Dear design office,

We supply rehabilitation wards. For patients who can't leave their beds we need a wheeled, motor-driven leg trainer: a stand at the foot of the bed with two pedals over the mattress and a sling for each knee. The motor turns the legs, helps them or brakes them. We expect to sell 150 a year.

The beds are 1,000 mm wide, with mattress tops 650 to 950 mm above the floor. Under the foot end there is a free space 130 mm high, 600 mm wide and 600 mm deep. The pedals must clear the mattress in every position, with electric height adjustment. The pedal axis must reach at least 700 mm in from the bed's end and adjust by at least 140 mm for leg length. The trainer must pass a 700 mm door, and one carer must be able to push it, so 100 kg at most.

Both legs together weigh up to 35 kg. We need 60 rpm with 15 N m at the crank, and 20 N m for short peaks. Some patients have stiff hips and need a clearly shorter pedal stroke. The knees must stay supported as they rise and fall. When a patient cramps and pulls against the full torque, the trainer must not roll or tip, and training should go on, at any height and reach. Patient and carer each need a stop within reach.

It runs from a 220 V ward socket at about 250 W, must meet IEC 60601-1, and is wiped with disinfectant daily.

Our own shop will build it. We are sheet-metal workers and welders with a few machine tools. The press brake folds 3 mm steel over a metre. Please aim for 4,500 euros in parts and labour, with no more than 10,000 euros of tooling in all.

Kind regards

---

**What loads the stand**

I take the 35 kg of legs as 9 kg on each pedal and 8.5 kg in each sling: 177 N and 167 N in all. With a 90 mm crank, 20 N m is 222 N at the pedal. One sole therefore sees 88 + 222 = 310 N. At 70 mm, for the short stroke, it sees 88 + 286 = 374 N.

All of this hangs far in front of the stand, so tipping governs the layout. A level pull at the top of the stroke is 167 N at rated torque.

**A column at the bed's end**

A gantry across the bed would stand firmly, but it would be wider than the 1,000 mm bed and wouldn't pass a 700 mm door. I choose one column at the foot end, a low base under the bed and an arm over the mattress. The base is 108 mm high and 517 mm wide.

The crank stands 915 mm ahead of the column's axis. The space under the bed ends well short of that, so the feet can't stand below the pedals. About 18 kg of steel blocks in the pedestal and on the rear cross bar hold the tail down. They cost little, as they are cut from plate.

**Parking on stops, not castors**

Braked castors would be simpler. The front ones stand 445 mm ahead of the column. At an estimated 91 kg, with the centre of mass 144 mm ahead, the stand gives 91 × 9.81 × 0.301 = 269 N m about them. The legs alone use 177 × 0.47 + 167 × 0.685 = 198 N m. Only 71 N m is left for pulling, and rated torque asks up to 238.

A tread at the tail therefore swings a frame with five rubber stops down on four links. The castors hang 2 mm clear, and the knee linkage rests 2 degrees past centre. The fifth stop stands under the nose, 615 mm ahead of the column when parked. The balance is then 91 × 9.81 × 0.471 = 420 N m, less 139 N m for the legs, so 281 N m would be left for pulling if the lock rails were stiff. They bend, and only 193 is left. A plunger switch in the frame lets the drives run only while the rear stops stand on the floor.

**Height and reach**

The legs put 177 × 0.915 + 167 × 1.13 = 351 N m on the column, and a peak push on a pedal adds up to 286 × 0.985 = 282 N m. A screw and guides of our own for that moment would need machining and testing that 150 a year won't repay. I buy a 24 V medical lifting column with 400 mm stroke, rated at 2,500 N and 1,000 N m. It is bolted into a folded 3 mm steel pedestal and steadied near the pedestal's top.

The arm is a 30 x 30 x 3 tube sliding in a 40 x 40 x 3 tube, both S355. PTFE strips carry it at two places, 309 mm apart with the arm right out. At the sleeve's mouth, legs and a peak push at the short stroke make about 420 N m. Over 2.4 cm³ that is about 175 N/mm², a factor of 2.7 to S355's tensile strength of 470. IEC 60601-1 asks at least 2.5, and the weight of drive and boom, about 13 kg, uses up more than the 31 N m between. So the arm needs a thicker wall, to be worked out before release. A screw in a slot limits the travel to 160 mm, and a star knob clamps it.

**A slim drive between the feet**

At 60 rpm, 15 N m is 94 W. A flat 100 W motor gives 0.9 N m at 1,100 rpm, so I need about 18 to 1. One belt stage with an 18-tooth, 3 mm pulley would need 320 teeth on the crank, a wheel 306 mm across. Two stages do it: 18 to 120 teeth, then 18 to 48 on a 5 mm belt. That makes 17.8 to 1, 62 rpm and 16 N m before losses. The crank pulley is only 76 mm across, so the housing's nose stays small. The patient can also drive the motor back through the belts, which lets it brake electrically into a resistor.

The bearings stand 46 mm apart, and the sole's middle is 177.5 mm from the centre plane. The near bearing carries up to 374 × 200.5 / 46 = 1,630 N, which a 6203 takes, with a static rating of about 4,700 N. Each crank has pedal threads at 90 and 70 mm for the two strokes.

**Knees that move against each other**

Two fixed cords would go slack or lift a knee, because one knee rises as the other sinks. One cord therefore carries both slings round a balance wheel. The wheel hangs from a saddle that slides 100 mm and sets both slings together.

The boom folds at root and elbow. The slings put 167 × 0.565 = 94 N m on the root. Two 50 mm friction washers alone would need 94 / (2 × 0.35 × 0.017), about 8 kN, from a hand knob, so ball lock pins hold the settings and the knobs only take out play.

**Made in a sheet-metal shop**

Base, pedestal, head frame and boom are mostly laser-cut, folded where needed, welded and powder-coated. Folded sheet is 3 mm or less on the long pieces, to suit the brake. Shafts, housings and pivots are turned.

Injection moulds for the large covers would use up the tooling money. I vacuum-form them from 4 mm ABS, flame-retardant where they house the mains, with 3 or 4 degrees of draft and wide edge radii. Silicone strips lap the seam of the drive's covers and the top of the head's against wiping. Bare vents in the left covers would let spray in, so I glue a hood over them, milled from 12 mm ABS plate and open only at the bottom. The drive's hood stands 26 mm behind the crank's sweep. Two small slide pieces are printed in nylon powder and need no tool.

**Power, stops and cables**

The head holds a medical 24 V supply and one controller board. The controller runs one drive at a time, and pauses training while the column moves. Two relays in series feed the drives. The carer's stop button, the patient's hand-held stop and the floor switch act on both relays.

A 15 mm conduit loops from head to drive with slack for the reach, and a second one goes to the screen with slack for its pan. A lead drops from the head to the column's plug in the pedestal.

**Assembly and service**

The column goes into the pedestal, which is bolted on the base. The floor lock follows from below, then the head frame. The drive is built on the arm, and the arm slides into the head. Electrics, boom, cord, covers and screen come last. A hatch in the pedestal's back opens on the column's screws and plug. The left drive plate lifts off with its housings to change the slow belt.

**Check against the brief**

- Mattress heights: met. The crank axis runs from 939 to 1,339 mm, and the shells sweep at most 259 mm below it: 680 mm at the lowest setting, 1,080 at the highest.
- Space under the bed: met, at 110 mm high, 517 wide and about 545 deep when parked, or 595 with the fifth stop moved forward and the trainer 50 mm off the bed's end.
- Door: met, 517 mm against 700. The base is the widest rigid part.
- Reach: met, about 828 mm from the bed's end, or 778 with the trainer 50 mm off it. Adjustment: met, 158 mm measured level.
- Speed: met by ratio, 62 rpm. Torque: 16 N m before losses; rated and peak torque to be tested.
- 35 kg of legs: not yet met. The crank bearings hold it, but the arm needs its thicker wall; the whole load path is to be proof-tested.
- Shorter stroke: met, 140 mm against 180. Knee support: to be tested with patients' movements.
- Standing firm at any height and reach: missed. With the arm right out, rated torque asks 191 N m with the crank axis at 1,055 mm, but 238 with the column right up, against 281 if the lock rails were stiff. Peak torque asks 254 and 318. The short stroke raises the pull further. But the rails bend: when the rear stops have lifted 2 mm, the fifth stop carries only about 510 N, and the stand holds 91 × 9.81 × 0.35 + 510 × 0.121 - 181 = 193 N m. Just past the top the pull slants down and asks more: at 1,055 mm 167 × (√(1.055² + 0.421²) + 0.09) = 205 N m. When the rear stops lift about 2 mm, the drives are cut and the pull ends, but so does the training. With heavy legs, the carer must push the arm in on all but the lowest beds, and on any bed for peak torque or the short stroke: with the column right down, peak torque asks 222 × 1.029 = 228 N m, and rated torque at the short stroke 214 × 1.009 = 216. With the arm right in, the stand holds about 91 × 9.81 × 0.373 + 510 × 0.121 - 126 = 269 N m, and the crank axis is 25 mm higher. With the column right up, that isn't enough for peak torque at either stroke, nor for rated torque at the short one, which asks 214 × 1.434 = 307. Peak torque at the short stroke asks 286 × 1.034 = 296 even with the column right down, so it is too much at any height. This stays open. Peak torque at the short stroke asks up to 286 × 1.409 = 403 N m. So the fifth stop must stand 100 mm further forward and the trainer 50 mm off the bed's end, with about 5 kg more ballast on the rear legs, as 100 kg allows little more. Then 91 × 9.81 × 0.571 + 5 × 9.81 × 0.823 = 550 N m, less 105 for the legs, leaves 445, against 407 for the slanting pull. Moving the stop alone gains nothing: 1 kN there would bend the rails 3 mm and lift the rear stops about 8. Stiffer rails that still fit between cross bars and floor are to be worked out, and with them the exact ballast. Parked, the trainer can't roll, as the castors hang clear. Not sliding at 286 N takes a friction of 286 / 1,237 = 0.23, to be tested on a wet floor.
- Stops for patient and carer: met for the carer, on the head's back at 1,030 to 1,430 mm. The patient's has a 2.5 m coiled lead; its reach to the hand is to be tried with the arm right out.
- 250 W: met by sum, with one drive at a time. Both drives at rated load and the screen would take 132 + 108 + 10 = 250 W, with the controller board, the fan and supply losses on top. Crank, screen, board and fan take 132 + 10 + 9 = 151 W, or about 180 W from the socket if the supply is 85% efficient; to be measured. IEC 60601-1: to be tested.
- Wiping: not yet met. Cuffs and straps are woven, close by hook and loop and are riveted on, so a coated webbing with smooth buckles must replace them. The hoods keep spray from above and from the side out of the left covers' vents, but the trainer must not be sprayed from below. The heat behind the hoods is to be measured.
- Mass: estimated at 91 kg, and 96 with the added ballast, which leaves 4 kg for the leads, stiffer lock rails and the arm's thicker wall; to be weighed.
- 4,500 euros and 10,000 of tooling: not costed; both sums must be drawn up before release. The bought column, plate ballast, formed covers and printed slides serve both.

**A tail that still lifts**

The model that follows doesn't yet have the changes for standing firm: the fifth stop further forward, stiffer lock rails and more ballast. They, the arm's thicker wall and the wipeable straps hold up its release.

design.py (build123d, millimetres) builds the pieces and their assembly, and ends with product, the parts list, where each made piece names the folder of its shop programs. Its other words: bodies: what moves as one, the first standing still; joins: how the copies of a body hold; joints: a tree, each at 0 in the pose drawn; stops: copies that meet at the end of a range; loops: pins that close a linkage; couples: gears, screws, belts and cables; springs: their two ends; cables: drawn only; order: each copy with the way it comes from, and how far; show: about six seconds of the product at work; carries: the load of its use; yearly: how many are made in a year; spec: the ratings, loads, sizes and flows of such a product; drives: what moves each axis; tools: tool points with their payload. Part 1 of 5:

FILE: design.py
"""Bedside leg trainer: a wheeled stand with an electric column holds a motor-driven pedal crank and two knee slings over a bed."""

import functools
import math

from build123d import *

# The patient lies toward -y; the origin is on the floor under the column.


def sin(angle):
    return math.sin(math.radians(angle))


def cos(angle):
    return math.cos(math.radians(angle))


def tan(angle):
    return math.tan(math.radians(angle))


def polar(radius, angle, centre=(0, 0)):
    return centre[0] + radius * cos(angle), centre[1] + radius * sin(angle)


def corners(x, y):
    return [(x, y), (-x, y), (-x, -y), (x, -y)]


def ring_of(radius, count, start=0, centre=(0, 0)):
    return [polar(radius, start + 360 * k / count, centre) for k in range(count)]


def bearing_to(a, b):
    return math.degrees(math.atan2(b[1] - a[1], b[0] - a[0]))


def joint_of(a, to_a, b, to_b):
    """Where two bars from a and b meet, on the left of the line from a to b."""
    apart = math.dist(a, b)
    return polar(to_a, bearing_to(a, b) + math.degrees(math.acos((to_a**2 + apart**2 - to_b**2) / (2 * to_a * apart))), a)


SIDES = (1, -1)
PEDAL_THREAD = 14.29  # 9/16-20, the bicycle pedal thread
PITCH = {3: 0.5, 4: 0.7, 5: 0.8, 6: 1, 8: 1.25, 10: 1.5, PEDAL_THREAD: 1.27}  # ISO metric coarse
CORE = {3: 2.5, 4: 3.3, 5: 4.2, 6: 5, 8: 6.8, 10: 8.5, PEDAL_THREAD: 13}
CLEAR = {3: 3.4, 4: 4.5, 5: 5.5, 6: 6.6, 8: 9, 10: 11}
PAN_WASHER, TILT_WASHER, ELBOW_WASHER, ROOT_WASHER = (10.5, 20, 2), (6.4, 26, 1.6), (8.4, 32, 1.6), (10.5, 50, 2)  # bore, outside, thickness
LINK_WASHER, DISC_SPRING, DISC_HIGH, DISCS = (8.4, 16, 1.6), (6.2, 12.5, 0.7), 0.775, 3  # the discs are set to three quarters of their travel
B6203, B6202, B6001 = (17, 40, 12, 24.4), (15, 35, 11, 21.4), (12, 28, 8, 17.1)  # bore, outside, width, outside of the inner ring
SEAT, HOUSING_GRIP, PIN_GRIP = 0.01, 0.016, 0.02  # interference of a k6 seat, an N7 housing and the hole of a dowel pin
HOUSING_PLAY = 0.02  # of an H7 housing
CIRCLIP = {12: (11.5, 1, 3.3, 1.8), 14: (13.4, 1, 3.5, 2.1), 15: (14.3, 1, 3.6, 2.2), 20: (19, 1.2, 4, 2.6)}  # DIN 471: groove, thickness, lug, width
KEYWAY = {4: (2.5, 1.8), 5: (3, 2.3), 6: (3.5, 2.8)}  # DIN 6885: depth in shaft and hub

# ---- base
BASE_T, BASE_BEND = 3, 3
BASE_HALF, BASE_TOP, BASE_LOW = 92, 108, 40
NOSE_Y, NOSE_ANGLE, NOSE_SLOPE, END_HALF = -546, 36, 68, 50
TAIL_Y, TAIL_END = 172, 201
LEG_Y = (-445, 108)
LEG_WIDTH, LEG_TOP, LEG_LOW, LEG_KNEE, LEG_ANGLE, LEG_SLOPE = 88, 102, 37, 188, 37, 84
CASTOR_X, CASTOR_H, CASTOR_TRAIL, CASTOR_WHEEL = 209, 65, 16, 50
CASTOR_TURNS = (70, 180)
CROSS_T, CROSS_HALF, CROSS_WIDTH = 10, 219, 81.9
SPINE_W, SPINE_H = 60, 30
COLUMN_PLATE_T, COLUMN_PLATE_Y, FILL_HALF = 15, (-110, 166), 84
UPPER_BALLAST, LOWER_BALLAST = (92, 72, 20), (72, 72, 25)  # blocks on and under the rear cross bar, clear of floor lock and castors
UPPER_BALLAST_X, LOWER_BALLAST_X = 144, 131
LEAD_WAY, LEAD_WAY_D, GROMMET_HOLE = (0, -58), 24, 20  # the floor switch's lead goes up into the pedestal here
PEDESTAL_BOLTS = corners(42, 48)
TREAD_Y, TREAD_Z, TREAD_T, TAIL_COVER_T = 209, 78, 6, 4
TOE_TAB_AT, TOE_TAB_W, TOE_TAB_RISE, TOE_TAB_L = (-64, 231), 56, 34, 44  # parked, it stands level, 67 above the floor
BASE_UNDER = BASE_TOP - BASE_T
COLUMN_PLATE_Z = BASE_UNDER - COLUMN_PLATE_T

# ---- floor lock, drawn released: the tread swings a frame with five rubber stops down on four links, and holds it by a knee past centre
FLOOR_STOP_X, FLOOR_STOP_Y, FLOOR_STOP_D, FLOOR_STOP_H = 146, -22, 22, 10
NOSE_STOP_Y, RAIL_FRONT, BEAM_W = -588, -530, 24  # the fifth stop stands under the nose, where the legs' weight would tip the stand
BEAM_WINDOW = (100, 48)
FLOOR_SWITCH_Y, FLOOR_SWITCH_D, PLUNGER_PROUD, PLUNGER_TRAVEL = 20, 12, 4, 6  # the floor presses its plunger while the rear stops stand on it
LOCK_T, RAIL_X, RAIL_H = 10, 76, 23
LINK_PIVOTS, LINK_L, LINK_TURN = [(y, 72.5) for y in (-501, 52)], 45, -28
LOCK_AXLE_D, LOCK_AXLE_THREAD, LINK_PIN, LINK_PIN_L, LINK_PLAY = 14, 18, 8, 20, 0.2
AXLE_PLAY, AXLE_HOLE = 0.5, 10.1  # each end of an axle stays clear of the wall, and a sleeve on its screw carries it there
TREAD_PIVOT, KNEE_ARM, PUSH_L, PUSH_ARM, PUSH_TURN, PAST_CENTRE = (162, 53.5), 50, 66.5, 18.5, -65, 2
SPRING_EAR, SPRING_POST, LOCK_SPRING_D, LOCK_SPRING_WIRE = (-283, 79.5), (77, -100), 16, 2
LINK_X = RAIL_X - LINK_WASHER[2] - LOCK_T
PUSH_X = LINK_X - LINK_WASHER[2] - LOCK_T
RAIL_PINS, PUSH_PIN = [polar(LINK_L, LINK_TURN, pivot) for pivot in LINK_PIVOTS], polar(PUSH_ARM, PUSH_TURN, LINK_PIVOTS[1])
KNEE = joint_of(TREAD_PIVOT, KNEE_ARM, PUSH_PIN, PUSH_L)
DEAD_CENTRE = bearing_to(TREAD_PIVOT, joint_of(TREAD_PIVOT, KNEE_ARM + PUSH_L, LINK_PIVOTS[1], PUSH_ARM))  # the frame is then 22 lower and 27 further forward, and the castors hang 2 clear of the floor
TREAD_SWING = round((bearing_to(TREAD_PIVOT, KNEE) - DEAD_CENTRE) % 360 + PAST_CENTRE, 2)

# ---- pedestal and column
PEDESTAL_W, PEDESTAL_D, PEDESTAL_TOP, PEDESTAL_T, PEDESTAL_BEND = 129, 169, 530, 3, 6
STEADY_X, STEADY_Z = 32, 500
SHIM_W, SHIM_T = 16, 1.5
HATCH, HATCH_Z, HATCH_LAP, HATCH_T = (76, 120), 300, 14, 2  # it opens on the column's screws and plug
HATCH_SCREWS = corners((HATCH[0] + HATCH_LAP) / 2, (HATCH[1] + HATCH_LAP) / 2)
PLATE_T, DECK_TOP, FOOT_PLATE_T = 10, 390, 15
PEDESTAL_BALLASTS, PEDESTAL_BALLAST_T, PEDESTAL_BALLAST_FRONT = 5, 20, -55
PEDESTAL_PLAY = 0.8  # of foot, deck and ballast between the folded sides; the ballast lies against the right one
TERMINAL_AT, TERMINAL_BLOCK = (0, -42), (20, 16, 13)  # on the hatch's inside
STROKE, RAISED = 400, 116
OUTER, MIDDLE, INNER = (120, 160, 8), (104, 144, 16), (88, 128, 16)  # width, depth, corner radius
OUTER_L, MIDDLE_L, INNER_L = 445, 417, 440
OUTER_FLOOR, MIDDLE_FLOOR, TUBE_WALL, GUIDE_L, GUIDE_PLAY = 60, 16, 6.5, 40, 0.4
MIDDLE_Z = DECK_TOP + OUTER_FLOOR + RAISED / 2  # lower ends of the moving tubes
INNER_Z = MIDDLE_Z + MIDDLE_FLOOR + RAISED / 2
COLLAR_T, COLLAR_SCREW = 8, (-38, 14)
OUTER_PORTS, INNER_PORTS, PORT_THREAD = corners(52.5, 72.5), corners(33, 53), 24  # the column's M8 holes
FOOT_T = 8
HEAD_Z = INNER_Z + INNER_L

# ---- head; y and z count from the top of the column
ARM_TILT, ARM_UP = 9, 138
HEAD_OUTLINE = [(-58, 20, 26), (226, 20, 26), (226, 176, 26), (-96, 125, 26), (-55, 90, 62)]
HEAD_INSIDE, HEAD_EDGE, HEAD_DRAFT = 64, 20, 4
HEAD_WALL, DRIVE_WALL, COVER_SEAM = 2.4, 2.7, 0.3  # walls drawn from 4 mm sheet
SEAM_HALF, SEAM_LIP, SEAM_WEB, SEAM_GRIP = 3.5, 1, 0.8, 0.15  # the H-section strip that laps both rims of a seam
HEAD_CHEEK_T, HEAD_BACK, SHELF_TOP, SHELF_T = 4, 244, 178, 8
HEAD_POSTS = [(-80, 81), (218, 28), (218, 158)]
HANDLE_AT, HANDLE_SPAN = (136, 82), 100
HANDLE_POSTS = [polar(s * HANDLE_SPAN / 2, 90 + ARM_TILT, HANDLE_AT) for s in SIDES]
HANDLE_SPIGOT = 8
SOCKET_AT = (-27, 47)
CONDUIT_HOLES = [(214, 118), (-52, 112)]  # to the drive and to the screen
CABLE_WAYS = dict(rear=((212, 91), 35, 28), front=((-41, 38), 20, 12))  # place, hole and bore of the grommets in the cheeks
VENTS = [(y, 76) for y in range(-2, 150, 14)]
VENT_HOOD_T, VENT_HOOD_WALL, VENT_HOOD_RIM, VENT_HOOD_DROP = 12, 2, 6, 8  # it hangs so far below the slots
SUPPLY_AT, SUPPLY_HOLES = (82, 76), corners(75, 25)
BOARD_AT, BOARD_POST, BOARD_HOLES = (105, 82), 8, corners(80, 35)
BOARD_SIZE, BOARD_RADIUS, BOARD_T = (170, 80), 3, 1.6
BOARD_PLUGS = dict(supply=(76, 17), motor=(76, -6), stop=(64, 35), hand=(49, 35), encoder=(52, -35), lift=(-76, -6), limits=(-56, -35), resistor=(-76, 17), fan=(-60, 35), floor=(-49, 35), screen=(-26, -35))
SINK_Y, SINK_Z, SINK_W, SINK_L, FAN_L, SINK_SCREWS_Z = 118, 4, 38, 75, 20, (20, 40)  # the brake resistor's cooler stands between the cheeks
RESISTOR_HOLES, CUT_OUT_HOLES = [(0, s * 15) for s in SIDES], [(0, s * 12) for s in SIDES]
OUTLETS = [SINK_Y + 9 * k for k in range(-2, 3)]  # slots in the head's underside
EARTHS_AT, HAND_SOCKET_AT, HAND_STOP_AT = [(200, 22), (180, 22)], (213, 66), (36, 430)
PANEL_T, INLET_Z, STOP_Z = 2, 58, 124
KNUCKLE_Y, KNUCKLE_Z, KNUCKLE_R, KNUCKLE_NECK, KNUCKLE_FLOOR = 215, 234, 22, 19, 14
NECK_HOLE, NECK_GROMMET_BORE, NECK_GROMMET_D = 25, 18, 30
PRESSURE_T, SLOT_PLAY = 2.5, 0.4  # a steel plate backs each friction washer of the tilt
BRACKET_T = 3
PAN_PIN_D, PAN_PIN_UP, PAN_STOPS = 5, 4, [(s * 15.5, 9) for s in SIDES]
TONGUE_T, SCREEN_TILT, SCREEN_SWING = 6, 10, 30
TILT_SCREW_L = 25  # a set screw against its tip locks it
SCREEN_W, SCREEN_H, SCREEN_D, SCREEN_WALL, SCREEN_UP, SCREEN_BACK = 292, 214, 24, 2, 130.5, -2
WINDOW_W, WINDOW_H, SENSOR_UP = 238, 140, 83
VESA = corners(37.5, 37.5)  # VESA 75
SCREEN_LEAD = (-95, -78)

# ---- arm; lengths count along it from the column's axis
SLEEVE, ARM, ARM_WALL = 40, 30, 3  # cold-drawn precision tubes, EN 10305-5
SLEEVE_ENDS, ARM_ENDS = (-339, 180), (-848, 10)
REACH, REACH_STOP, REACH_KNOB = 160, -5, -270
LINER_L, LINER_PLAY, STRIP = 40, 0.4, (20, 1.8, 32)  # PTFE strips above and below the arm carry it in bush and slider
KEEPER_IN, DIMPLE = 20, 1  # an M4 set screw keeps the guide bush in the sleeve
BUSH_FLANGE = 3  # the folded boom clears it with the arm right in
DRIVE_BOLTS = (-835, -755, -695)  # the arm runs on between the drive plates to below the countershaft
ROOT_AT = -572

# ---- pedal drive; u runs back and v up from the crank's axis
CRANK_Y, CRANK_Z = -915, 1055
DRIVE_OUTLINE = [(0, 0, 48), (200, 2, 50), (210, 64, 40), (115, -16, 120)]
DRIVE_INSIDE, DRIVE_EDGE, DRIVE_DRAFT = 55, 22, 3
DRIVE_POSTS = [(40, -18), (29, 39), (199, -8)]
CONDUIT_U, CONDUIT_MOUTH, CONDUIT_D = 146, 94, 15  # it ends ahead of the motor, over free room
DRIVE_PLATE_T, DRIVE_EARTH = 5, (135, 0)
DRIVE_VENTS = [(u, 30) for u in range(142, 200, 10)]  # their hood stays clear of the crank
SLOW_BELT = dict(pitch=5, width=25, teeth=73, wheels=(48, 18), back=1.17, land=0.57, depth=2.16, groove=3.25)  # HTD 5M
FAST_BELT = dict(pitch=3, width=15, teeth=144, wheels=(120, 18), back=0.85, land=0.38, depth=1.28, groove=2)  # HTD 3M
SLOW_RISE, FAST_RISE, FAST_X = 14, 15, 40  # slopes of the two belt stages
CRANK_HOUSING = dict(bearing=B6203, spigot=46, flange=68, thick=5, screw=5, circle=28.5, gap=2)
COUNTER_HOUSING = dict(bearing=B6001, spigot=33, flange=54, thick=5, screw=4, circle=22, gap=1.5)
WAVE_WASHERS = dict(Crank=(33.2, 39.6, 0.5), Counter=(23, 27.6, 0.3))  # a shim fills each right gap, and one of these takes up the stock's tolerance in the left
BEARING_X, HOUSING_TURN, INDEX_TURN = 17, 60, 0
INDEX_PITCH = 0.5  # M5 x 0.5, the barrel of IEC 60947-5-2 proximity sensors
INDEX_X = ARM / 2 + 0.5  # the sensor ends inside the left plate, where the pulley can't reach it as the shaft floats
CRANK_PULLEY_W, COUNTER_PULLEY_W, BIG_PULLEY_W = 26, 28, 18
MOTOR_D, MOTOR_L, MOTOR_CIRCLE = 80, 42, 30
IDLER_D, IDLER_ALONG, ECCENTRIC_D, THROW = 30, 52, 22, 5
STUB_D, STUB_L, STUB_FLATS = 14, 12, 12  # the eccentric is turned by a spanner from outside the left plate
CRANK_X, CRANK_T, CRANK_RADII, CRANK_ANGLE, SQUARE = 62, 12, (90, 70), 78, 13
JAW_HALF, JAW_ENDS, SLIT, PINCH_X = 18, (-22, 12), 1.5, -15.5  # a screw across the slit shuts the crank on its square
SPINDLE_COLLAR, HUB_D, HUB_L, HUB_SCREWS = 3, 51, 30, ring_of(21.5, 4)
PLATE_X = ARM / 2 + DRIVE_PLATE_T
HUB_X = CRANK_X + CRANK_T + SPINDLE_COLLAR

# ---- foot shells; y runs to the toes and z up from the spindle
PEDAL_HANG = -13
EAR_T, EAR_FOOT, EAR_REACH = 4, (-35, 67), 100
SHELL_W, SHELL_L, SHELL_T, SOLE_T, HEEL_Y, SOLE_Z, HEEL_TOP = 125, 243, 2, 3, -25, -62, 32
SOLE_RIVETS, SOLE_PAD_T, SOLE_PAD_IN, SOLE_CORNERS = corners(24, 34), 4, SHELL_T + 4, (24, 24, SHELL_W / 2 - 0.01, SHELL_W / 2 - 0.01)
CUFF_W, CUFF_RIVETS, STRAP_W, STRAP_Y, STRAP_T, STRAP_RIVETS, STRAP_RIVET_Z = 34, (-25, 25), 40, 42, 3, (-10, 10), -16
CUFF_Z, CUFF_SLOT_Y, CUFF_PEEL, TAPE_T = 7, 20, 320, 1.5  # slots and hook tape
HEEL_PAD_T, HEEL_PAD_H, HEEL_PAD_PROUD = 8, 61, 6
EAR_X = HUB_X + HUB_L
SHELL_X = EAR_X + 2 * EAR_T + SHELL_W / 2
SOLE_RIVETS_Y = sum(EAR_FOOT) / 2

# ---- boom; s runs along the jib and n across it from the elbow
ELBOW_Y, ELBOW_Z, BOOM_ANGLE = -812, 1345, 32
ROOT_SWING, ELBOW_SWING = 60, 90
BOOM_GAP, BOOM_T, BOOM_HALF, BOOM_NOSE = 34, 4, 19.5, 55
BAR_D, BOOM_TIE = 14, (-612, 1179)
WEB_L, WEB_T = 150, 3
JIB_T, JIB_BEND, JIB_LOW = 2, 1.6, 22
CROSSBAR_Y, CROSSBAR_Z, CROSSBAR_HALF, CROSSBAR_W, CROSSBAR_T = -1080, 1527, 92, 30, 6
SADDLE_ENDS, SADDLE_KNOBS, SADDLE_TRAVEL, SADDLE_LOW, NUT_BAR_T = (28, 162), (42, 100), 100, 20, 12
CORD_X, CORD_D, PULLEY_D, PULLEY_DROP, PULLEY_TRAIL, FORK_T = 78, 6, 38, 32, 10, 2  # each fork swivels, and trails into the plane of its cord
SWIVEL_BUSH, SWIVEL_WASHER, SWIVEL_PLAY = (10, 12, 7, 18), (6.4, 18, 1.6), 0.3  # bore, outside, length and flange of the bush
GROOVE_FLARE, GROOVE_LIP = 20, 1
END_PLATE_H, END_PLATE_T, END_PLATE_IN, END_PLATE_HOLE = 28, 3, 5, 9
SLING_Y, SLING_Z, SLING_W, SLING_T, SLING_DROP, SLING_R, SLING_TURNS = -1130, 1282, 38, 2, 104, 44, (34, 131)
PULLEY_BORE = 10
BALANCE_R, BALANCE_W, BALANCE_BORE, BALANCE_S, BALANCE_N, GUARD_T = 26, 14, 14, 84, -35, 2  # one cord runs round a wheel under the saddle, so that a sling rises as the other sinks
BALANCE_TILT, NUT_BAR_W, GUARD_FINGERS = 15, 20, (230, 310)  # the wheel looks at the pulleys: the cord leaves it within 4 degrees at every setting
PIVOT_HEAD_D, PIVOT_HEAD_T, KEEPER_R = 30, 4.5, 11  # an M4 screw through its head holds each pivot bolt in, and keeps it from turning
KNOB_WASHERS = {8: (8.4, 21, 4), 10: (10.5, 25, 4)}  # DIN 7349
ROOT_PIN, ROOT_PIN_R, ROOT_PIN_TURN, ROOT_STEP, QUADRANT_T, QUADRANT_X = 10, 58, 155, 15, 6, 6  # a ball lock pin holds each setting of the boom
ELBOW_PIN, ELBOW_PIN_R, ELBOW_PIN_TURN, ELBOW_STEP, PIN_BOSS_L = 8, 34, 165, 30, 12  # and one on the left each of the elbow
SLING_LAP = (66, 44)  # the sling's ends lap this far up its legs, on hook tape; it opens to 520 round
RING_WIRE, RING_R, HOOK_L, SLING_PAD_T = 4, 24, 40, 8
JIB_INSIDE = BOOM_GAP / 2 + BOOM_T + ELBOW_WASHER[2]
JIB_TOP = BOOM_HALF + JIB_T


def belt_centres(belt):
    """The distance between the shafts at which a stock belt is taut."""
    big, small = (n * belt["pitch"] / math.tau for n in belt["wheels"])
    centres = 100
    for _ in range(20):
        lean = math.asin((big - small) / centres)
        centres += (belt["teeth"] * belt["pitch"] - 2 * centres * math.cos(lean) - big * (math.pi + 2 * lean) - small * (math.pi - 2 * lean)) / 2
    return centres


def belt_lean(belt):
    return math.degrees(math.asin((belt["wheels"][0] - belt["wheels"][1]) * belt["pitch"] / math.tau / belt_centres(belt)))


def belt_mesh(belt, turn):
    """With the large pulley turned so far: where the belt's first tooth lies, and the small pulley's turn."""
    big, small = (n * belt["pitch"] / 360 for n in belt["wheels"])
    lean = belt_lean(belt)
    first = (90 - lean - turn) * big % belt["pitch"]
    return first, 90 - lean - (first - belt_centres(belt) * cos(lean)) % belt["pitch"] / small


def on_arm(along, above=0):
    """y and z of a place on the arm."""
    return along * cos(ARM_TILT) - above * sin(ARM_TILT), HEAD_Z + ARM_UP + along * sin(ARM_TILT) + above * cos(ARM_TILT)


def on_jib(s, n=0):
    """y and z of a place on the jib."""
    return ELBOW_Y - s * cos(BOOM_ANGLE) + n * sin(BOOM_ANGLE), ELBOW_Z + s * sin(BOOM_ANGLE) + n * cos(BOOM_ANGLE)


def less(point, origin):
    return point[0] - origin[0], point[1] - origin[1]


def plus(point, origin):
    return point[0] + origin[0], point[1] + origin[1]


CRANK_AT, HEAD_AT, ROOT = (CRANK_Y, CRANK_Z), (0, HEAD_Z), on_arm(ROOT_AT)
COUNTER_AT = polar(belt_centres(SLOW_BELT), SLOW_RISE)
MOTOR_AT = polar(belt_centres(FAST_BELT), FAST_RISE, COUNTER_AT)
COUNTER_TURN = SLOW_RISE + belt_mesh(SLOW_BELT, CRANK_ANGLE - SLOW_RISE)[1]
MOTOR_TURN = FAST_RISE + belt_mesh(FAST_BELT, COUNTER_TURN - FAST_RISE)[1]
SLOW_RUN = SLOW_RISE - belt_lean(SLOW_BELT)  # slope of the slow belt's upper run
IDLER_AT = polar(IDLER_ALONG, SLOW_RUN, polar(SLOW_BELT["wheels"][0] * SLOW_BELT["pitch"] / math.tau + SLOW_BELT["back"] + IDLER_D / 2, SLOW_RUN + 90))
IDLER_BOLT = polar(THROW, SLOW_RUN - 90, IDLER_AT)  # half a turn of the eccentric takes up 2 mm of belt
ARM_BOLTS = [less(on_arm(along), CRANK_AT) for along in DRIVE_BOLTS]
BAR_RISE = (ARM + BAR_D) / 2
FOLD_STOP = polar(40, math.degrees(math.asin(BAR_RISE / 40)) + ROOT_SWING)
BOOM_BARS = [on_arm(ROOT_AT - 75, BAR_RISE), on_arm(ROOT_AT + FOLD_STOP[0], FOLD_STOP[1]), BOOM_TIE]  # working stop, folded stop, tie

LOW = (Align.CENTER, Align.CENTER, Align.MIN)
HIGH = (Align.CENTER, Align.CENTER, Align.MAX)


# ---------------------------------------------------------------- features that many pieces share


def outline(circles):
    """A face whose edge runs anticlockwise round circles (x, y, radius); a negative radius is a hollow corner, 0 a sharp one."""
    runs = []
    for (ax, ay, ar), (bx, by, br) in zip(circles, circles[1:] + circles[:1]):
        out = math.degrees(math.atan2(by - ay, bx - ax) - math.acos((ar - br) / math.hypot(bx - ax, by - ay)))
        runs.append((polar(ar, out, (ax, ay)), polar(br, out, (bx, by)), out))
    edges = []
    for (x, y, r), before, after in zip(circles, runs[-1:] + runs, runs):
        if r:
            sweep = (after[2] - before[2]) % 360 if r > 0 else -((before[2] - after[2]) % 360)
            edges.append(Edge.make_three_point_arc(before[1], polar(r, before[2] + sweep / 2, (x, y)), after[0]))
        edges.append(Edge.make_line(after[0], after[1]))
    return Face(Wire(edges))


def holes(points, d):
    """Round holes in the open sketch."""
    with Locations(*points):
        Circle(d / 2, mode=Mode.SUBTRACT)


def tapped(d, depth):
    """A blind thread, drilled three pitches deeper."""
    Hole(d / 2, depth)
    Hole(CORE[d] / 2, depth + 3 * PITCH[d])


def turned(profile, mode=Mode.ADD):
    """Revolves (radius, z) points about z; a third number is the radius of an arc that ends at that point."""
    with BuildSketch(Plane.XZ) as section:
        with BuildLine():
            for a, b in zip(profile, profile[1:] + profile[:1]):
                RadiusArc(a[:2], b[:2], b[2]) if len(b) > 2 else Line(a[:2], b)
        make_face()
    revolve(section.sketch, Axis.Z, mode=mode)


def both_ends(half):
    """The profile of a piece that is alike about z = 0."""
    return [(r, -z) for r, z in reversed(half)] + half


def groove(shaft, z, d=None):
    """A DIN 471 groove from z upward."""
    root, thick = CIRCLIP[shaft][:2]
    return [((d or shaft) / 2, z), (root / 2, z), (root / 2, z + thick + 0.1), ((d or shaft) / 2, z + thick + 0.1)]


def keyway(shaft, key, length, z):
    """A DIN 6885 keyway on the +x side of a shaft."""
    with BuildSketch(Plane.YZ.offset(shaft / 2 - KEYWAY[key][0])) as slot:
        with Locations((0, z)):
            SlotOverall(length, key, rotation=90)
    extrude(slot.sketch, amount=key, mode=Mode.SUBTRACT)


def hub_keyway(bore, key):
    Box(bore / 2 + KEYWAY[key][1], key, 200, align=(Align.MIN, Align.CENTER, Align.CENTER), mode=Mode.SUBTRACT)


def mirrored(side, circles):
    return circles if side > 0 else [(-x, y, r) for x, y, r in reversed(circles)]


def beyond(edge, angle, t, r):
    """The plane of the flange that follows a bend."""
    pivot = Axis(edge.from_local_coords((0, 0, t + r if angle > 0 else -r)), edge.x_dir)
    spin = Axis((0, 0, 0), edge.x_dir)
    return Plane(pivot.position + (edge.origin - pivot.position).rotate(spin, angle), edge.x_dir, edge.z_dir.rotate(spin, angle))


def fold(edge, angle, x0, x1, t, r):
    """Adds a bend of inside radius r where a sheet ends on the x axis of edge, and gives the flange's plane. A positive angle folds toward +z."""
    pivot = Axis(edge.from_local_coords((0, 0, t + r if angle > 0 else -r)), edge.x_dir * math.copysign(1, angle))
    section = Face(Wire.make_polygon([edge.from_local_coords(p) for p in ((x0, 0, 0), (x1, 0, 0), (x1, 0, t), (x0, 0, t))]))
    add(Solid.revolve(section, abs(angle), pivot))
    return beyond(edge, angle, t, r)


def straight(edge, length, x0, x1, t):
    """Adds a plain flange and gives the plane at its far end."""
    add(Solid.make_box(x1 - x0, length, t, edge.shift_origin(edge.from_local_coords((x0, 0, 0)))))
    return edge.shift_origin(edge.from_local_coords((0, length, 0)))


def edge_at(x, y, heading, z=0):
    """A sheet's edge at x, y; the sheet would run on toward heading."""
    return Plane((x, y, z), (sin(heading), -cos(heading), 0), (0, 0, 1))


def tub(circles, height, edge, draft, inset=0, skirt=0):
    """The body of a vacuum-formed cover, less inset all round, drawn on by skirt below its rim."""
    with BuildPart() as body:
        with BuildSketch(Plane.XY.offset(-skirt)):
            add(outline([(x, y, r - inset + skirt * tan(draft)) for x, y, r in circles]))
        extrude(amount=height - inset + skirt, taper=draft)
        fillet(body.edges().group_by(Axis.Z)[-1], edge - inset)
    return body.part


def notch(x, y, heading, width, length, depth, round_floor=False):
    """A notch in a cover's rim, routed across the wall toward heading."""
    with Locations(Location((x, y, 0), (0, 0, heading))):
        if round_floor:
            Cylinder(width / 2, length, rotation=(0, 90, 0), mode=Mode.SUBTRACT)
        else:
            Box(length, width, 2 * depth, mode=Mode.SUBTRACT)


# ---------------------------------------------------------------- base

DECK_HALF = BASE_HALF - BASE_T - BASE_BEND
NOSE = beyond(edge_at(0, NOSE_Y, -90), -NOSE_ANGLE, BASE_T, BASE_BEND)
NOSE_EDGE = [NOSE.from_local_coords(p) + (0, 0, BASE_UNDER) for p in ((-DECK_HALF, 0, BASE_T), (-END_HALF, NOSE_SLOPE, BASE_T))]
TAIL_EDGE = [Vector(END_HALF, TAIL_END, BASE_TOP), Vector(DECK_HALF, TAIL_Y, BASE_TOP)]


def make_base_deck():
    drop = BASE_UNDER - BASE_BEND - BASE_LOW
    with BuildPart() as deck:
        with BuildSketch():
            Polygon((DECK_HALF, NOSE_Y), (DECK_HALF, TAIL_Y), (END_HALF, TAIL_END), (-END_HALF, TAIL_END), (-DECK_HALF, TAIL_Y), (-DECK_HALF, NOSE_Y), align=None)
            holes(PEDESTAL_BOLTS, CLEAR[10])
            holes([LEAD_WAY], GROMMET_HOLE)
        extrude(amount=BASE_T)
        for s in SIDES:  # side walls, with the slots of the cross bars
            wall = fold(edge_at(s * DECK_HALF, 0, 90 - s * 90), -90, *sorted((-s * (NOSE_Y + 1), -s * TAIL_Y)), BASE_T, BASE_BEND)
            with BuildSketch(wall):
                Polygon((-s * (NOSE_Y + 1), 0), (-s * TAIL_Y, 0), (-s * TAIL_Y, drop), (-s * (NOSE_Y + 1), drop), align=None)
                with Locations(*[(-s * y, BASE_UNDER - BASE_BEND - CASTOR_H - CROSS_T / 2 + 0.2) for y in LEG_Y]):
                    Rectangle(CROSS_WIDTH + 0.4, CROSS_T + 0.4, mode=Mode.SUBTRACT)
                holes([(-s * y, BASE_UNDER - BASE_BEND - z) for y, z in LINK_PIVOTS + [TREAD_PIVOT]], AXLE_HOLE)
            extrude(amount=BASE_T)
        with BuildSketch(fold(edge_at(0, NOSE_Y, -90), -NOSE_ANGLE, -DECK_HALF, DECK_HALF, BASE_T, BASE_BEND)):
            Polygon((-DECK_HALF, 0), (DECK_HALF, 0), (END_HALF, NOSE_SLOPE), (-END_HALF, NOSE_SLOPE), align=None)
        extrude(amount=BASE_T)
        lip = fold(NOSE.shift_origin(NOSE.from_local_coords((0, NOSE_SLOPE, 0))), NOSE_ANGLE - 90, -END_HALF, END_HALF, BASE_T, BASE_BEND)
        straight(lip, BASE_UNDER + lip.origin.Z - BASE_LOW, -END_HALF, END_HALF, BASE_T)
        straight(fold(edge_at(0, TAIL_END, 90), -90, -END_HALF, END_HALF, BASE_T, BASE_BEND), drop, -END_HALF, END_HALF, BASE_T)
    return deck.part


def corner_plate(edge, lap=0, slot=None):
    """A plate that closes a corner of the base under that edge of the deck."""
    a, b = edge
    length = math.hypot(b.X - a.X, b.Y - a.Y)
    with BuildPart() as plate:
        with BuildSketch():
            Polygon((-lap, 0), (length, 0), (length, b.Z - BASE_LOW), (0, a.Z - BASE_LOW), (-lap, a.Z - BASE_LOW - 3), align=None)
            if slot:
                with Locations((slot[0], 0)):
                    RectangleRounded(slot[1], 2 * (TREAD_Z + 2 - BASE_LOW), 3, mode=Mode.SUBTRACT)
        extrude(amount=BASE_T)
    return plate.part


def make_nose_plate():
    return corner_plate(NOSE_EDGE, 4)


def make_tail_plate():
    return corner_plate(TAIL_EDGE, slot=(25, 20))  # the tread's arm passes here


def make_tail_cover():
    with BuildPart() as plate:
        with BuildSketch():
            add(outline([(s * (PEDESTAL_W / 2 - 4), y, 4) for s, y in ((1, PEDESTAL_D / 2 + 8), (1, TAIL_Y + 10), (-1, TAIL_Y + 10), (-1, PEDESTAL_D / 2 + 8))]))
        extrude(amount=TAIL_COVER_T)
    return plate.part


def make_leg():
    half, run = LEG_WIDTH / 2 - BASE_T - BASE_BEND, LEG_KNEE - BASE_HALF
    drop = LEG_TOP - BASE_T - BASE_BEND - LEG_LOW
    with BuildPart() as leg:
        straight(edge_at(0, 0, 0), run, -half, half, BASE_T)
        slope = fold(edge_at(run, 0, 0), -LEG_ANGLE, -half, half, BASE_T, BASE_BEND)
        with BuildSketch(slope):
            Polygon((-half, 0), (half, 0), (LEG_WIDTH / 2, 8), (LEG_WIDTH / 2, LEG_SLOPE), (-LEG_WIDTH / 2, LEG_SLOPE), (-LEG_WIDTH / 2, 8), align=None)
        extrude(amount=BASE_T)
        tip = slope.from_local_coords((0, LEG_SLOPE, -0.3))  # the sides stay 0.3 under the slope for the corner weld
        fall = -BASE_BEND - tip.Z
        for s in SIDES:
            with BuildSketch(fold(edge_at(0, s * half, s * 90), -90, *sorted((0, s * (run - 1))), BASE_T, BASE_BEND)):
                Polygon((0, 0), (s * (run - 1), 0), (s * (run - 1), 3), (s * (tip.X - (fall - 3) / tan(LEG_ANGLE)), 3), (s * tip.X, fall), (s * tip.X, drop), (0, drop), align=None)
            extrude(amount=BASE_T)
    return leg.part


CROSS_THREADS = [(s * CASTOR_X, 0) for s in SIDES]


def make_cross_bar():
    with BuildPart() as bar:
        with BuildSketch():
            RectangleRounded(2 * CROSS_HALF, CROSS_WIDTH, 4)
            holes(CROSS_THREADS, 10)
        extrude(amount=CROSS_T)
    return bar.part


SPINE_L = COLUMN_PLATE_Y[0] - LEG_Y[0] + 40


def make_spine():
    with BuildPart() as spine:
        with BuildSketch():
            RectangleRounded(SPINE_W, SPINE_H, 4)
            RectangleRounded(SPINE_W - 4, SPINE_H - 4, 2, mode=Mode.SUBTRACT)
        extrude(amount=SPINE_L)
    return spine.part


def make_column_plate():
    with BuildPart() as plate:
        with BuildSketch():
            with Locations((0, sum(COLUMN_PLATE_Y) / 2)):
                RectangleRounded(2 * FILL_HALF, COLUMN_PLATE_Y[1] - COLUMN_PLATE_Y[0], 8)
            holes(PEDESTAL_BOLTS, CLEAR[10])
            holes([LEAD_WAY], LEAD_WAY_D)
            holes([(s * SPRING_POST[0], SPRING_POST[1]) for s in SIDES], 6)
        extrude(amount=COLUMN_PLATE_T)
    return plate.part


def ballast_block(length, width, thickness):
    with BuildPart() as block:
        with BuildSketch():
            RectangleRounded(length, width, 6)
        extrude(amount=thickness)
    return block.part


def make_upper_ballast():
    return ballast_block(*UPPER_BALLAST)


def make_lower_ballast():
    return ballast_block(*LOWER_BALLAST)


# ---------------------------------------------------------------- floor lock; the upright plates are drawn in y and z


def make_tread_plate():
    with BuildPart() as tread:
        with BuildSketch():
            add(outline([(40, 0, 0), (48, 8, -8), (90, 28, 12), (-90, 28, 12), (-48, 8, -8), (-40, 0, 0)]))
        extrude(amount=TREAD_T)
    return tread.part


def make_toe_tab():  # a toe goes under it and lifts the tread
    half = TOE_TAB_W / 2
    with BuildPart() as tab:
        riser = straight(edge_at(0, 0, 90), TOE_TAB_RISE, -half, half, TREAD_T)
        with BuildSketch(fold(riser, 90 - round(TREAD_SWING), -half, half, TREAD_T, TREAD_T)):
            add(outline([(-half, 0, 0), (half, 0, 0), (half - 12, TOE_TAB_L - 12, 12), (12 - half, TOE_TAB_L - 12, 12)]))
        extrude(amount=TREAD_T)
    return tab.part


def make_tread_arm():
    knee, (near, top) = less(KNEE, TREAD_PIVOT), less((TREAD_Y, TREAD_Z - 3), TREAD_PIVOT)
    boss = CASTOR_H - polar(KNEE_ARM, DEAD_CENTRE - PAST_CENTRE, TREAD_PIVOT)[1]  # with the tread down, the knee lies against the rear cross bar
    with BuildPart() as arm:
        with BuildSketch():
            add(outline([(0, 0, 11), (*knee, boss), (near + 33, top, 3), (near, top, 3)]))
            holes([(0, 0)], LOCK_AXLE_D + LINK_PLAY)
            holes([knee], 6)
        extrude(amount=LOCK_T)
    return arm.part


def make_lock_link():  # cranked to pass under a cross bar
    pin, elbow = polar(LINK_L, LINK_TURN), polar(PUSH_ARM, PUSH_TURN)
    with BuildPart() as link:
        with BuildSketch():
            add(outline([(0, 0, 11.5), (*elbow, 10), (*pin, 9), (17, -5, -5.5)]))
            holes([(0, 0)], LOCK_AXLE_D + LINK_PLAY)
            holes([pin], LINK_PIN + LINK_PLAY)
            holes([elbow], 6)
        extrude(amount=LOCK_T)
    return link.part


def make_push_link():
    with BuildPart() as link:
        with BuildSketch():
            with Locations((PUSH_L / 2, 0)):
                SlotCenterToCenter(PUSH_L, 16)
            holes([(0, 0), (PUSH_L, 0)], LINK_PIN + LINK_PLAY)
        extrude(amount=LOCK_T)
    return link.part


def make_lock_rail():
    rear, top, (y, z) = RAIL_PINS[1][0] + 12, BASE_LOW + RAIL_H, SPRING_EAR
    with BuildPart() as rail:
        with BuildSketch():
            add(outline([(RAIL_FRONT, BASE_LOW, 0), (rear, BASE_LOW, 0), (rear - 8, top - 8, 8), (y + 12, top + 6, -6), (y, z, 6), (y - 22, top + 8, -8), (RAIL_FRONT + 30, top - 8, 8)]))
            holes(RAIL_PINS, LINK_PIN - PIN_GRIP)
            holes([SPRING_EAR], 5)
        extrude(amount=LOCK_T)
    return rail.part


FLOOR_STOPS = [(s * FLOOR_STOP_X, y + FLOOR_STOP_Y) for y in LEG_Y for s in SIDES] + [(0, NOSE_STOP_Y)]


def make_front_lock_beam():
    side, (x, y) = RAIL_X + LOCK_T + 2, FLOOR_STOPS[0]
    right = [(side - 5, RAIL_FRONT + 1, 5), (side + 10, y - BEAM_W / 2 - 12, -10), (x, y, BEAM_W / 2)]
    with BuildPart() as beam:
        with BuildSketch():
            add(outline([(0, NOSE_STOP_Y, 14), *right, *mirrored(-1, right)]))
            holes(FLOOR_STOPS[:2] + FLOOR_STOPS[4:], 8)
            with Locations((0, RAIL_FRONT + BEAM_WINDOW[1] / 2)):
                RectangleRounded(*BEAM_WINDOW, 12, mode=Mode.SUBTRACT)
        extrude(amount=LOCK_T)
    return beam.part


def make_rear_lock_beam():  # cranked forward, past the push links
    (x, y), half = FLOOR_STOPS[2], BEAM_W / 2
    right = [(21, y - 48 - half, -8), (74, y - 40, half), (97, y - 23, -8), (x, y, half), (84, y - 4, half), (58, y - 18, -10)]
    with BuildPart() as beam:
        with BuildSketch():
            add(outline([(0, FLOOR_SWITCH_Y, 13), *right, *mirrored(-1, right)]))
            holes(FLOOR_STOPS[2:4], 8)
            holes([(0, FLOOR_SWITCH_Y)], FLOOR_SWITCH_D + 0.4)
        extrude(amount=LOCK_T)
    return beam.part


AXLE_END, LOCK_CLIP_X = BASE_HALF - BASE_T - AXLE_PLAY, LINK_X - 1.2
LOCK_SPACER_L, AXLE_SLEEVE_L = AXLE_END - LINK_X - LOCK_T, BASE_T + 2 * AXLE_PLAY
LOCK_AXLE = both_ends([*groove(LOCK_AXLE_D, LOCK_CLIP_X), (LOCK_AXLE_D / 2, AXLE_END - 0.5), (LOCK_AXLE_D / 2 - 0.5, AXLE_END), (0, AXLE_END)])


def make_lock_axle():
    with BuildPart() as axle:
        turned(LOCK_AXLE)
        with Locations(*[Plane((0, 0, s * AXLE_END), z_dir=(0, 0, s)) for s in SIDES]):
            tapped(6, LOCK_AXLE_THREAD)
    return axle.part


def sleeve(bore, outside, length, edge=0.5):
    """The profile of a plain sleeve with chamfered edges."""
    a, b = bore / 2, outside / 2
    return [(a + edge, 0), (b - edge, 0), (b, edge), (b, length - edge), (b - edge, length), (a + edge, length), (a, length - edge), (a, edge)]


LOCK_SPACER = sleeve(LOCK_AXLE_D + LINK_PLAY, 18, LOCK_SPACER_L, 0.3)


def make_lock_spacer():
    with BuildPart() as spacer:
        turned(LOCK_SPACER)
    return spacer.part


AXLE_SLEEVE = sleeve(6.2, AXLE_HOLE - 0.2, AXLE_SLEEVE_L, 0.3)


def make_axle_sleeve():
    with BuildPart() as bush:
        turned(AXLE_SLEEVE)
    return bush.part


SPRING_ENDS = [(SPRING_POST[0], y, SPRING_EAR[1]) for y in (SPRING_EAR[0] + 6, SPRING_POST[1] - LINK_PIN / 2)]
LOCK_SPRING_L = math.dist(*SPRING_ENDS)


def make_lock_spring():  # hooked in the rail's ear and round its post, it lifts the released frame
    return make_ring(LOCK_SPRING_D - 2 * LOCK_SPRING_WIRE, LOCK_SPRING_D, LOCK_SPRING_L)


# ---------------------------------------------------------------- pedestal


def pedestal_half(hatch):
    half, height = PEDESTAL_W / 2 - PEDESTAL_T - PEDESTAL_BEND, PEDESTAL_TOP - BASE_TOP
    with BuildPart() as shell:
        with BuildSketch():
            Rectangle(2 * half, height, align=(Align.CENTER, Align.MIN))
            holes([(s * STEADY_X, STEADY_Z - BASE_TOP) for s in SIDES], CLEAR[6])
            if hatch:
                with Locations((0, HATCH_Z - BASE_TOP)):
                    RectangleRounded(*HATCH, 8, mode=Mode.SUBTRACT)
                    holes(HATCH_SCREWS, 4)
        extrude(amount=PEDESTAL_T)
        for s in SIDES:
            span = sorted((0, -s * height))
            side = fold(edge_at(s * half, 0, 90 - s * 90), -90, *span, PEDESTAL_T, PEDESTAL_BEND)
            straight(side, PEDESTAL_D / 2 - PEDESTAL_T - PEDESTAL_BEND, *span, PEDESTAL_T)
    return shell.part


def make_pedestal_front():
    return pedestal_half(False)


def make_pedestal_back():
    return pedestal_half(True)


def make_hatch_cover():
    with BuildPart() as plate:
        with BuildSketch():
            RectangleRounded(HATCH[0] + 2 * HATCH_LAP, HATCH[1] + 2 * HATCH_LAP, HATCH_LAP / 2)
            holes(HATCH_SCREWS, CLEAR[4])
            holes([(0, 0)], 16.2)  # M16 gland of the lift cable
            holes([TERMINAL_AT], CLEAR[3])
        extrude(amount=HATCH_T)
    return plate.part


PEDESTAL_ROOM = (PEDESTAL_W - 2 * PEDESTAL_T - PEDESTAL_PLAY, PEDESTAL_D - 2 * PEDESTAL_T - 0.2, PEDESTAL_BEND)


def pedestal_filling():
    with BuildSketch() as plate:
        RectangleRounded(*PEDESTAL_ROOM)
        with Locations(*corners(PEDESTAL_ROOM[0] / 2, PEDESTAL_ROOM[1] / 2)):  # the driver passes here to the column's screws
            RectangleRounded(38, 38, 8, mode=Mode.SUBTRACT)
    return plate.sketch


def make_pedestal_foot():
    with BuildPart() as plate:
        with BuildSketch():
            add(pedestal_filling())
            holes(PEDESTAL_BOLTS, 10)
            holes([LEAD_WAY], LEAD_WAY_D)
        extrude(amount=FOOT_PLATE_T)
    return plate.part


def make_pedestal_ballast():
    with BuildPart() as plate:
        with BuildSketch():
            add(pedestal_filling())
            with Locations((0, PEDESTAL_BALLAST_FRONT)):
                Rectangle(PEDESTAL_W, PEDESTAL_D, align=(Align.CENTER, Align.MAX), mode=Mode.SUBTRACT)
        extrude(amount=PEDESTAL_BALLAST_T)
    return plate.part


def make_pedestal_deck():
    with BuildPart() as deck:
        with BuildSketch():
            RectangleRounded(*PEDESTAL_ROOM)
            holes([(0, 0)], 50)  # the column's plug
            holes(OUTER_PORTS, CLEAR[8])
        extrude(amount=PLATE_T)
    return deck.part


def make_steady_shim():  # it drops over its screw between pedestal and column
    with BuildPart() as shim:
        with BuildSketch():
            with Locations((0, -8)):
                RectangleRounded(SHIM_W, PEDESTAL_TOP - STEADY_Z + 8, 2, align=(Align.CENTER, Align.MIN))
                SlotCenterToCenter(16, CLEAR[5], rotation=90, mode=Mode.SUBTRACT)
        extrude(amount=SHIM_T)
    return shim.part


# ---------------------------------------------------------------- head and screen


def make_head_plate():
    with BuildPart() as plate:
        with BuildSketch():
            RectangleRounded(*INNER)
            holes(INNER_PORTS, CLEAR[8])
        extrude(amount=FOOT_T)
    return plate.part


def head_cheek(taps, clears):
    front, back = (less(on_arm(along, -8), HEAD_AT) for along in (-102, 172))
    under = SHELF_TOP - SHELF_T
    with BuildPart() as cheek:
        with BuildSketch():
            add(outline([(-60, FOOT_T, 0), (HEAD_BACK - 14, FOOT_T + 14, 14), (HEAD_BACK, under, 0), (back[0] + 22, under, 0), (*back, 0), (*front, 0), (-84, 78, 10)]))
            with Locations((82, 78)):
                RectangleRounded(100, 56, 14, mode=Mode.SUBTRACT)
            for at, d, _ in CABLE_WAYS.values():
                holes([at], d)
            for d, points in taps + clears:
                holes(points, d)
        extrude(amount=HEAD_CHEEK_T)
    return cheek.part


SUPPLY_SCREWS = [plus(p, SUPPLY_AT) for p in SUPPLY_HOLES]
BOARD_SCREWS = [plus(p, BOARD_AT) for p in BOARD_HOLES]
SINK_SCREWS = [(SINK_Y, z) for z in SINK_SCREWS_Z]


def make_right_head_cheek():
    return head_cheek([(4, HEAD_POSTS + EARTHS_AT), (3, BOARD_SCREWS)], [(10, SUPPLY_SCREWS), (CLEAR[4], SINK_SCREWS), (HANDLE_SPIGOT + 0.3, HANDLE_POSTS)])


def make_left_head_cheek():
    return head_cheek([(4, HEAD_POSTS)], [(CLEAR[4], SUPPLY_SCREWS)])


HANDLE_POST_L, HANDLE_THREAD = HEAD_INSIDE - SLEEVE / 2 - HEAD_CHEEK_T, 14
HANDLE_POST = [(0, -3.5), (HANDLE_SPIGOT / 2 - 0.5, -3.5), (HANDLE_SPIGOT / 2, -3), (HANDLE_SPIGOT / 2, 0), (7, 0), (7, HANDLE_POST_L - 0.5), (6.5, HANDLE_POST_L), (0, HANDLE_POST_L)]


def make_handle_post():
    with BuildPart() as post:
        turned(HANDLE_POST)
        with Locations((0, 0, HANDLE_POST_L)):
            tapped(6, HANDLE_THREAD)
    return post.part


def make_shelf():  # with the rear panel it is a hood over stop contacts and inlet
    with BuildPart() as shelf:
        with BuildSketch():
            with Locations((0, HEAD_BACK + PANEL_T - KNUCKLE_Y)):
                RectangleRounded(54, 52, 4, align=(Align.CENTER, Align.MAX))
            holes([(0, 0)], 10.2)
            holes(PAN_STOPS, 8)
        extrude(amount=SHELF_T)
    return shelf.part


def make_rear_panel():
    with BuildPart() as panel:
        with BuildSketch():
            with Locations((0, SHELF_TOP - SHELF_T)):
                RectangleRounded(56, 150, 4, align=(Align.CENTER, Align.MAX))
            with Locations((0, INLET_Z)):
                RectangleRounded(27.5, 47.5, 1, mode=Mode.SUBTRACT)  # IEC 60320 C14 inlet with switch
            holes([(0, STOP_Z)], 22.3)  # IEC 60947 stop button
        extrude(amount=PANEL_T)
    return panel.part


HEAD_TUB = dict(height=HEAD_INSIDE + HEAD_WALL - COVER_SEAM, edge=HEAD_EDGE, draft=HEAD_DRAFT)

HEAD_NOTCHES = [  # place, heading, width, length, depth, round floor
    (0, -2, 90, INNER[1] + 3, 30, INNER[0] / 2 + 1, False),
    (*less(on_arm(-118), HEAD_AT), ARM_TILT, SLEEVE + 2, 36, SLEEVE / 2 + 1, False),
    (HEAD_BACK + 6, 90, 0, 124, 16, 22, False),
    (KNUCKLE_Y, 198, 90, NECK_HOLE, 24, NECK_HOLE / 2, True),
    *[(y, -4, 90, 5, 12, SINK_W / 2 + 1, False) for y in OUTLETS],
]


def side_notches(side, notches):
    return [(side * x, y, 90 + side * (heading - 90), *rest) for x, y, heading, *rest in notches]


def cover(side, circles, form, wall, notches, openings):
    """One half of a vacuum-formed housing."""
    with BuildPart() as shell:
        add(tub(mirrored(side, circles), **form))
        add(tub(mirrored(side, circles), **form, inset=wall, skirt=1), mode=Mode.SUBTRACT)
        for cut in side_notches(side, notches):
            notch(*cut)
        with BuildSketch(Plane.XY.offset(form["height"])):
            for (x, y), width, length in openings:
                with Locations((side * x, y)):
                    SlotOverall(length, width, rotation=90) if length > width else Circle(width / 2)
        extrude(amount=-2 * wall, mode=Mode.SUBTRACT)
    return shell.part


def round_openings(points, d):
    return [(p, d, d) for p in points]


RIGHT_HEAD_OPENINGS = round_openings(HEAD_POSTS, CLEAR[4]) + round_openings(HANDLE_POSTS, CLEAR[6]) + round_openings([SOCKET_AT], 16.2)
LEFT_HEAD_OPENINGS = round_openings(HEAD_POSTS, CLEAR[4]) + round_openings(CONDUIT_HOLES, 20) + round_openings([HAND_SOCKET_AT], 16.2) + [(p, 4, 70) for p in VENTS]


def make_right_head_cover():
    return cover(1, HEAD_OUTLINE, HEAD_TUB, HEAD_WALL, HEAD_NOTCHES, RIGHT_HEAD_OPENINGS)


def make_left_head_cover():
    return cover(-1, HEAD_OUTLINE, HEAD_TUB, HEAD_WALL, HEAD_NOTCHES, LEFT_HEAD_OPENINGS)


def middle_of(vents):
    return (vents[0][0] + vents[-1][0]) / 2, vents[0][1]


def vent_hood(vents, length):
    """A hood over a cover's vents, open only at the bottom; the origin is the vents' middle, and y points up."""
    inside, top = vents[-1][0] - vents[0][0] + 12, length / 2 + 4
    with BuildPart() as hood:
        with BuildSketch():
            with Locations((0, top + VENT_HOOD_RIM)):
                RectangleRounded(inside + 2 * VENT_HOOD_RIM, top + VENT_HOOD_RIM + length / 2 + VENT_HOOD_DROP, 4, align=(Align.CENTER, Align.MAX))
        extrude(amount=VENT_HOOD_T)
        chamfer(hood.edges().group_by(Axis.Z)[-1], 1)
        with BuildSketch():
            with Locations((0, top)):
                RectangleRounded(inside, 2 * length, 4, align=(Align.CENTER, Align.MAX))
        extrude(amount=VENT_HOOD_T - VENT_HOOD_WALL, mode=Mode.SUBTRACT)
    return hood.part


def make_head_vent_hood():
    return vent_hood(VENTS, 70)


def grown(circles, by):
    return outline([(x, y, r + by) for x, y, r in circles])


def seam_strip(circles, wall, notches, at):
    """The length of soft strip that seals two covers' seam at that place, from one notch to the next; their rims squeeze its web and spread its lips."""
    with BuildPart() as strip:
        with BuildSketch():
            add(grown(circles, SEAM_LIP - SEAM_GRIP))
            add(grown(circles, -wall - SEAM_LIP), mode=Mode.SUBTRACT)
        extrude(amount=SEAM_HALF, both=True)
        for s in SIDES:
            with BuildSketch(Plane.XY.offset(s * SEAM_WEB / 2)):
                add(grown(circles, -SEAM_GRIP))
                add(grown(circles, -wall), mode=Mode.SUBTRACT)
            extrude(amount=s * SEAM_HALF, mode=Mode.SUBTRACT)
        for x, y, heading, width, length, *_ in notches:
            notch(x, y, heading, width, length, 2 * SEAM_HALF)
    return min(strip.solids(), key=lambda run: run.distance_to((*at, 0)))


HEAD_STRIP_ENDS = [*HEAD_NOTCHES[1:3], (KNUCKLE_Y, 198, 90, NECK_GROMMET_D, 24)]


def make_top_seam_strip():
    return seam_strip(HEAD_OUTLINE, HEAD_WALL, HEAD_STRIP_ENDS, (0, SHELF_TOP))


def make_rear_seam_strip():
    return seam_strip(HEAD_OUTLINE, HEAD_WALL, HEAD_STRIP_ENDS, (HEAD_BACK, SHELF_TOP))


def make_neck_grommet():  # as it lies on the covers' crown; it is stretched over the knuckle's neck
    def layer(outside, inside, bore):
        with BuildPart() as skin:
            extrude(grown(HEAD_OUTLINE, outside), amount=NECK_GROMMET_D, both=True, taper=HEAD_DRAFT)
            extrude(grown(HEAD_OUTLINE, inside), amount=NECK_GROMMET_D, both=True, taper=HEAD_DRAFT, mode=Mode.SUBTRACT)
            with BuildSketch(Plane.ZX.offset(SHELF_TOP)):
                with Locations((0, KNUCKLE_Y)):
                    Circle(NECK_GROMMET_D / 2)
                    Circle(bore / 2, mode=Mode.SUBTRACT)
            extrude(amount=KNUCKLE_Z - SHELF_TOP, mode=Mode.INTERSECT)
        return skin.part

    with BuildPart() as grommet:
        add(layer(GROMMET_LIP, -HEAD_WALL - GROMMET_LIP, NECK_GROMMET_BORE))
        add(layer(0, -HEAD_WALL, NECK_HOLE), mode=Mode.SUBTRACT)
    return grommet.part


def make_controller_board():
    with BuildPart() as board:
        with BuildSketch():
            RectangleRounded(*BOARD_SIZE, BOARD_RADIUS)
            holes(BOARD_HOLES, 3.2)
        extrude(amount=BOARD_T)
    return board.part


KNUCKLE_FOOT = SHELF_TOP + PAN_WASHER[2] - KNUCKLE_Z  # its shoulder, from the ball's centre
KNUCKLE_THREAD = (KNUCKLE_FOOT - 27, KNUCKLE_FOOT - 11)
PRESSURE_X = TONGUE_T / 2 + TILT_WASHER[2]
KNUCKLE_SLOT = 2 * (PRESSURE_X + PRESSURE_T) + SLOT_PLAY  # the play lies on the side of the disc springs
KNUCKLE = [(0, KNUCKLE_THREAD[0]), (4, KNUCKLE_THREAD[0]), (5, KNUCKLE_THREAD[0] + 1), (5, KNUCKLE_FOOT), (KNUCKLE_NECK / 2, KNUCKLE_FOOT),
           (KNUCKLE_NECK / 2, -math.sqrt(KNUCKLE_R**2 - KNUCKLE_NECK**2 / 4)), (KNUCKLE_R, 0, -KNUCKLE_R), (*polar(KNUCKLE_R, 65), -KNUCKLE_R), (0, KNUCKLE_R * sin(65))]


def make_knuckle():
    with BuildPart() as knuckle:
        turned(KNUCKLE)
        with Locations((SLOT_PLAY / 2, 0, -KNUCKLE_FLOOR)):
            Box(KNUCKLE_SLOT, 3 * KNUCKLE_R, 2 * KNUCKLE_R, align=LOW, mode=Mode.SUBTRACT)
        with Locations(Plane.YZ):
            Hole(6 / 2)
        with Locations(Plane.YZ.offset(KNUCKLE_R)):
            Hole(13 / 2, KNUCKLE_R)  # the tilt screw's head sinks in here
        with Locations(Plane.XZ.shift_origin((0, 0, KNUCKLE_FOOT + PAN_PIN_UP))):
            Hole((PAN_PIN_D - PIN_GRIP) / 2)  # pan stop pin
    return knuckle.part


def make_tilt_pressure_washer():  # its flat stands on the slot's floor, so that it can't turn
    foot = 2.05 - KNUCKLE_FLOOR
    with BuildPart() as plate:
        with BuildSketch():
            add(outline([(0, 0, 13.5), (-11, foot, 2), (11, foot, 2)]))
            holes([(0, 0)], 6.2)
        extrude(amount=PRESSURE_T)
    return plate.part


def make_tongue():
    reach = 18
    horn = math.degrees(math.acos((KNUCKLE_FLOOR - 2) / reach)) + SCREEN_SWING  # the horns meet the slot's floor at both ends of the tilt
    face, top = SCREEN_BACK + BRACKET_T, SCREEN_UP + 42
    with BuildPart() as tongue:
        with BuildSketch():
            add(outline([(0, 0, TILT_WASHER[1] / 2), (*polar(reach, horn - 90), 2), (face + 6, top - 10, 6), (face, top, 0), (face - 10, 25, -10), (*polar(reach, -horn - 90), 2)]))
            holes([(0, 0)], 6.2)
        extrude(amount=TONGUE_T)
    return tongue.part


def make_screen_bracket():
    with BuildPart() as plate:
        with BuildSketch():
            RectangleRounded(95, 95, 8)
            holes(VESA, CLEAR[4])
        extrude(amount=BRACKET_T)
    return plate.part


SCREEN_OUTLINE = [(x, y, 12) for x, y in corners(SCREEN_W / 2 - 12, SCREEN_H / 2 - 12)]
SCREEN_TUB = dict(height=SCREEN_D, edge=6, draft=3)
SENSOR_D, WINDOW_R = 5, 3


def make_bezel():
    with BuildPart() as bezel:
        add(tub(SCREEN_OUTLINE, **SCREEN_TUB))
        add(tub(SCREEN_OUTLINE, **SCREEN_TUB, inset=SCREEN_WALL, skirt=1), mode=Mode.SUBTRACT)
        with BuildSketch():
            RectangleRounded(WINDOW_W, WINDOW_H, WINDOW_R)
            with Locations((0, SENSOR_UP)):
                Circle(SENSOR_D / 2)
        extrude(amount=SCREEN_D, mode=Mode.SUBTRACT)
    return bezel.part


def make_screen_back():
    inset = SCREEN_WALL + 0.6
    with BuildPart() as back:
        with BuildSketch():
            RectangleRounded(SCREEN_W - 2 * inset, SCREEN_H - 2 * inset, 12 - inset)
            holes(VESA, CLEAR[4])
            holes([SCREEN_LEAD], 20)
        extrude(amount=SCREEN_WALL)
    return back.part


# ---------------------------------------------------------------- arm; its pieces lie along z, which points back up the arm

STOP_SLOT = 9


def square_tube(size):
    with BuildSketch() as section:
        RectangleRounded(size, size, 5)
        RectangleRounded(size - 2 * ARM_WALL, size - 2 * ARM_WALL, 2, mode=Mode.SUBTRACT)
    return section.sketch
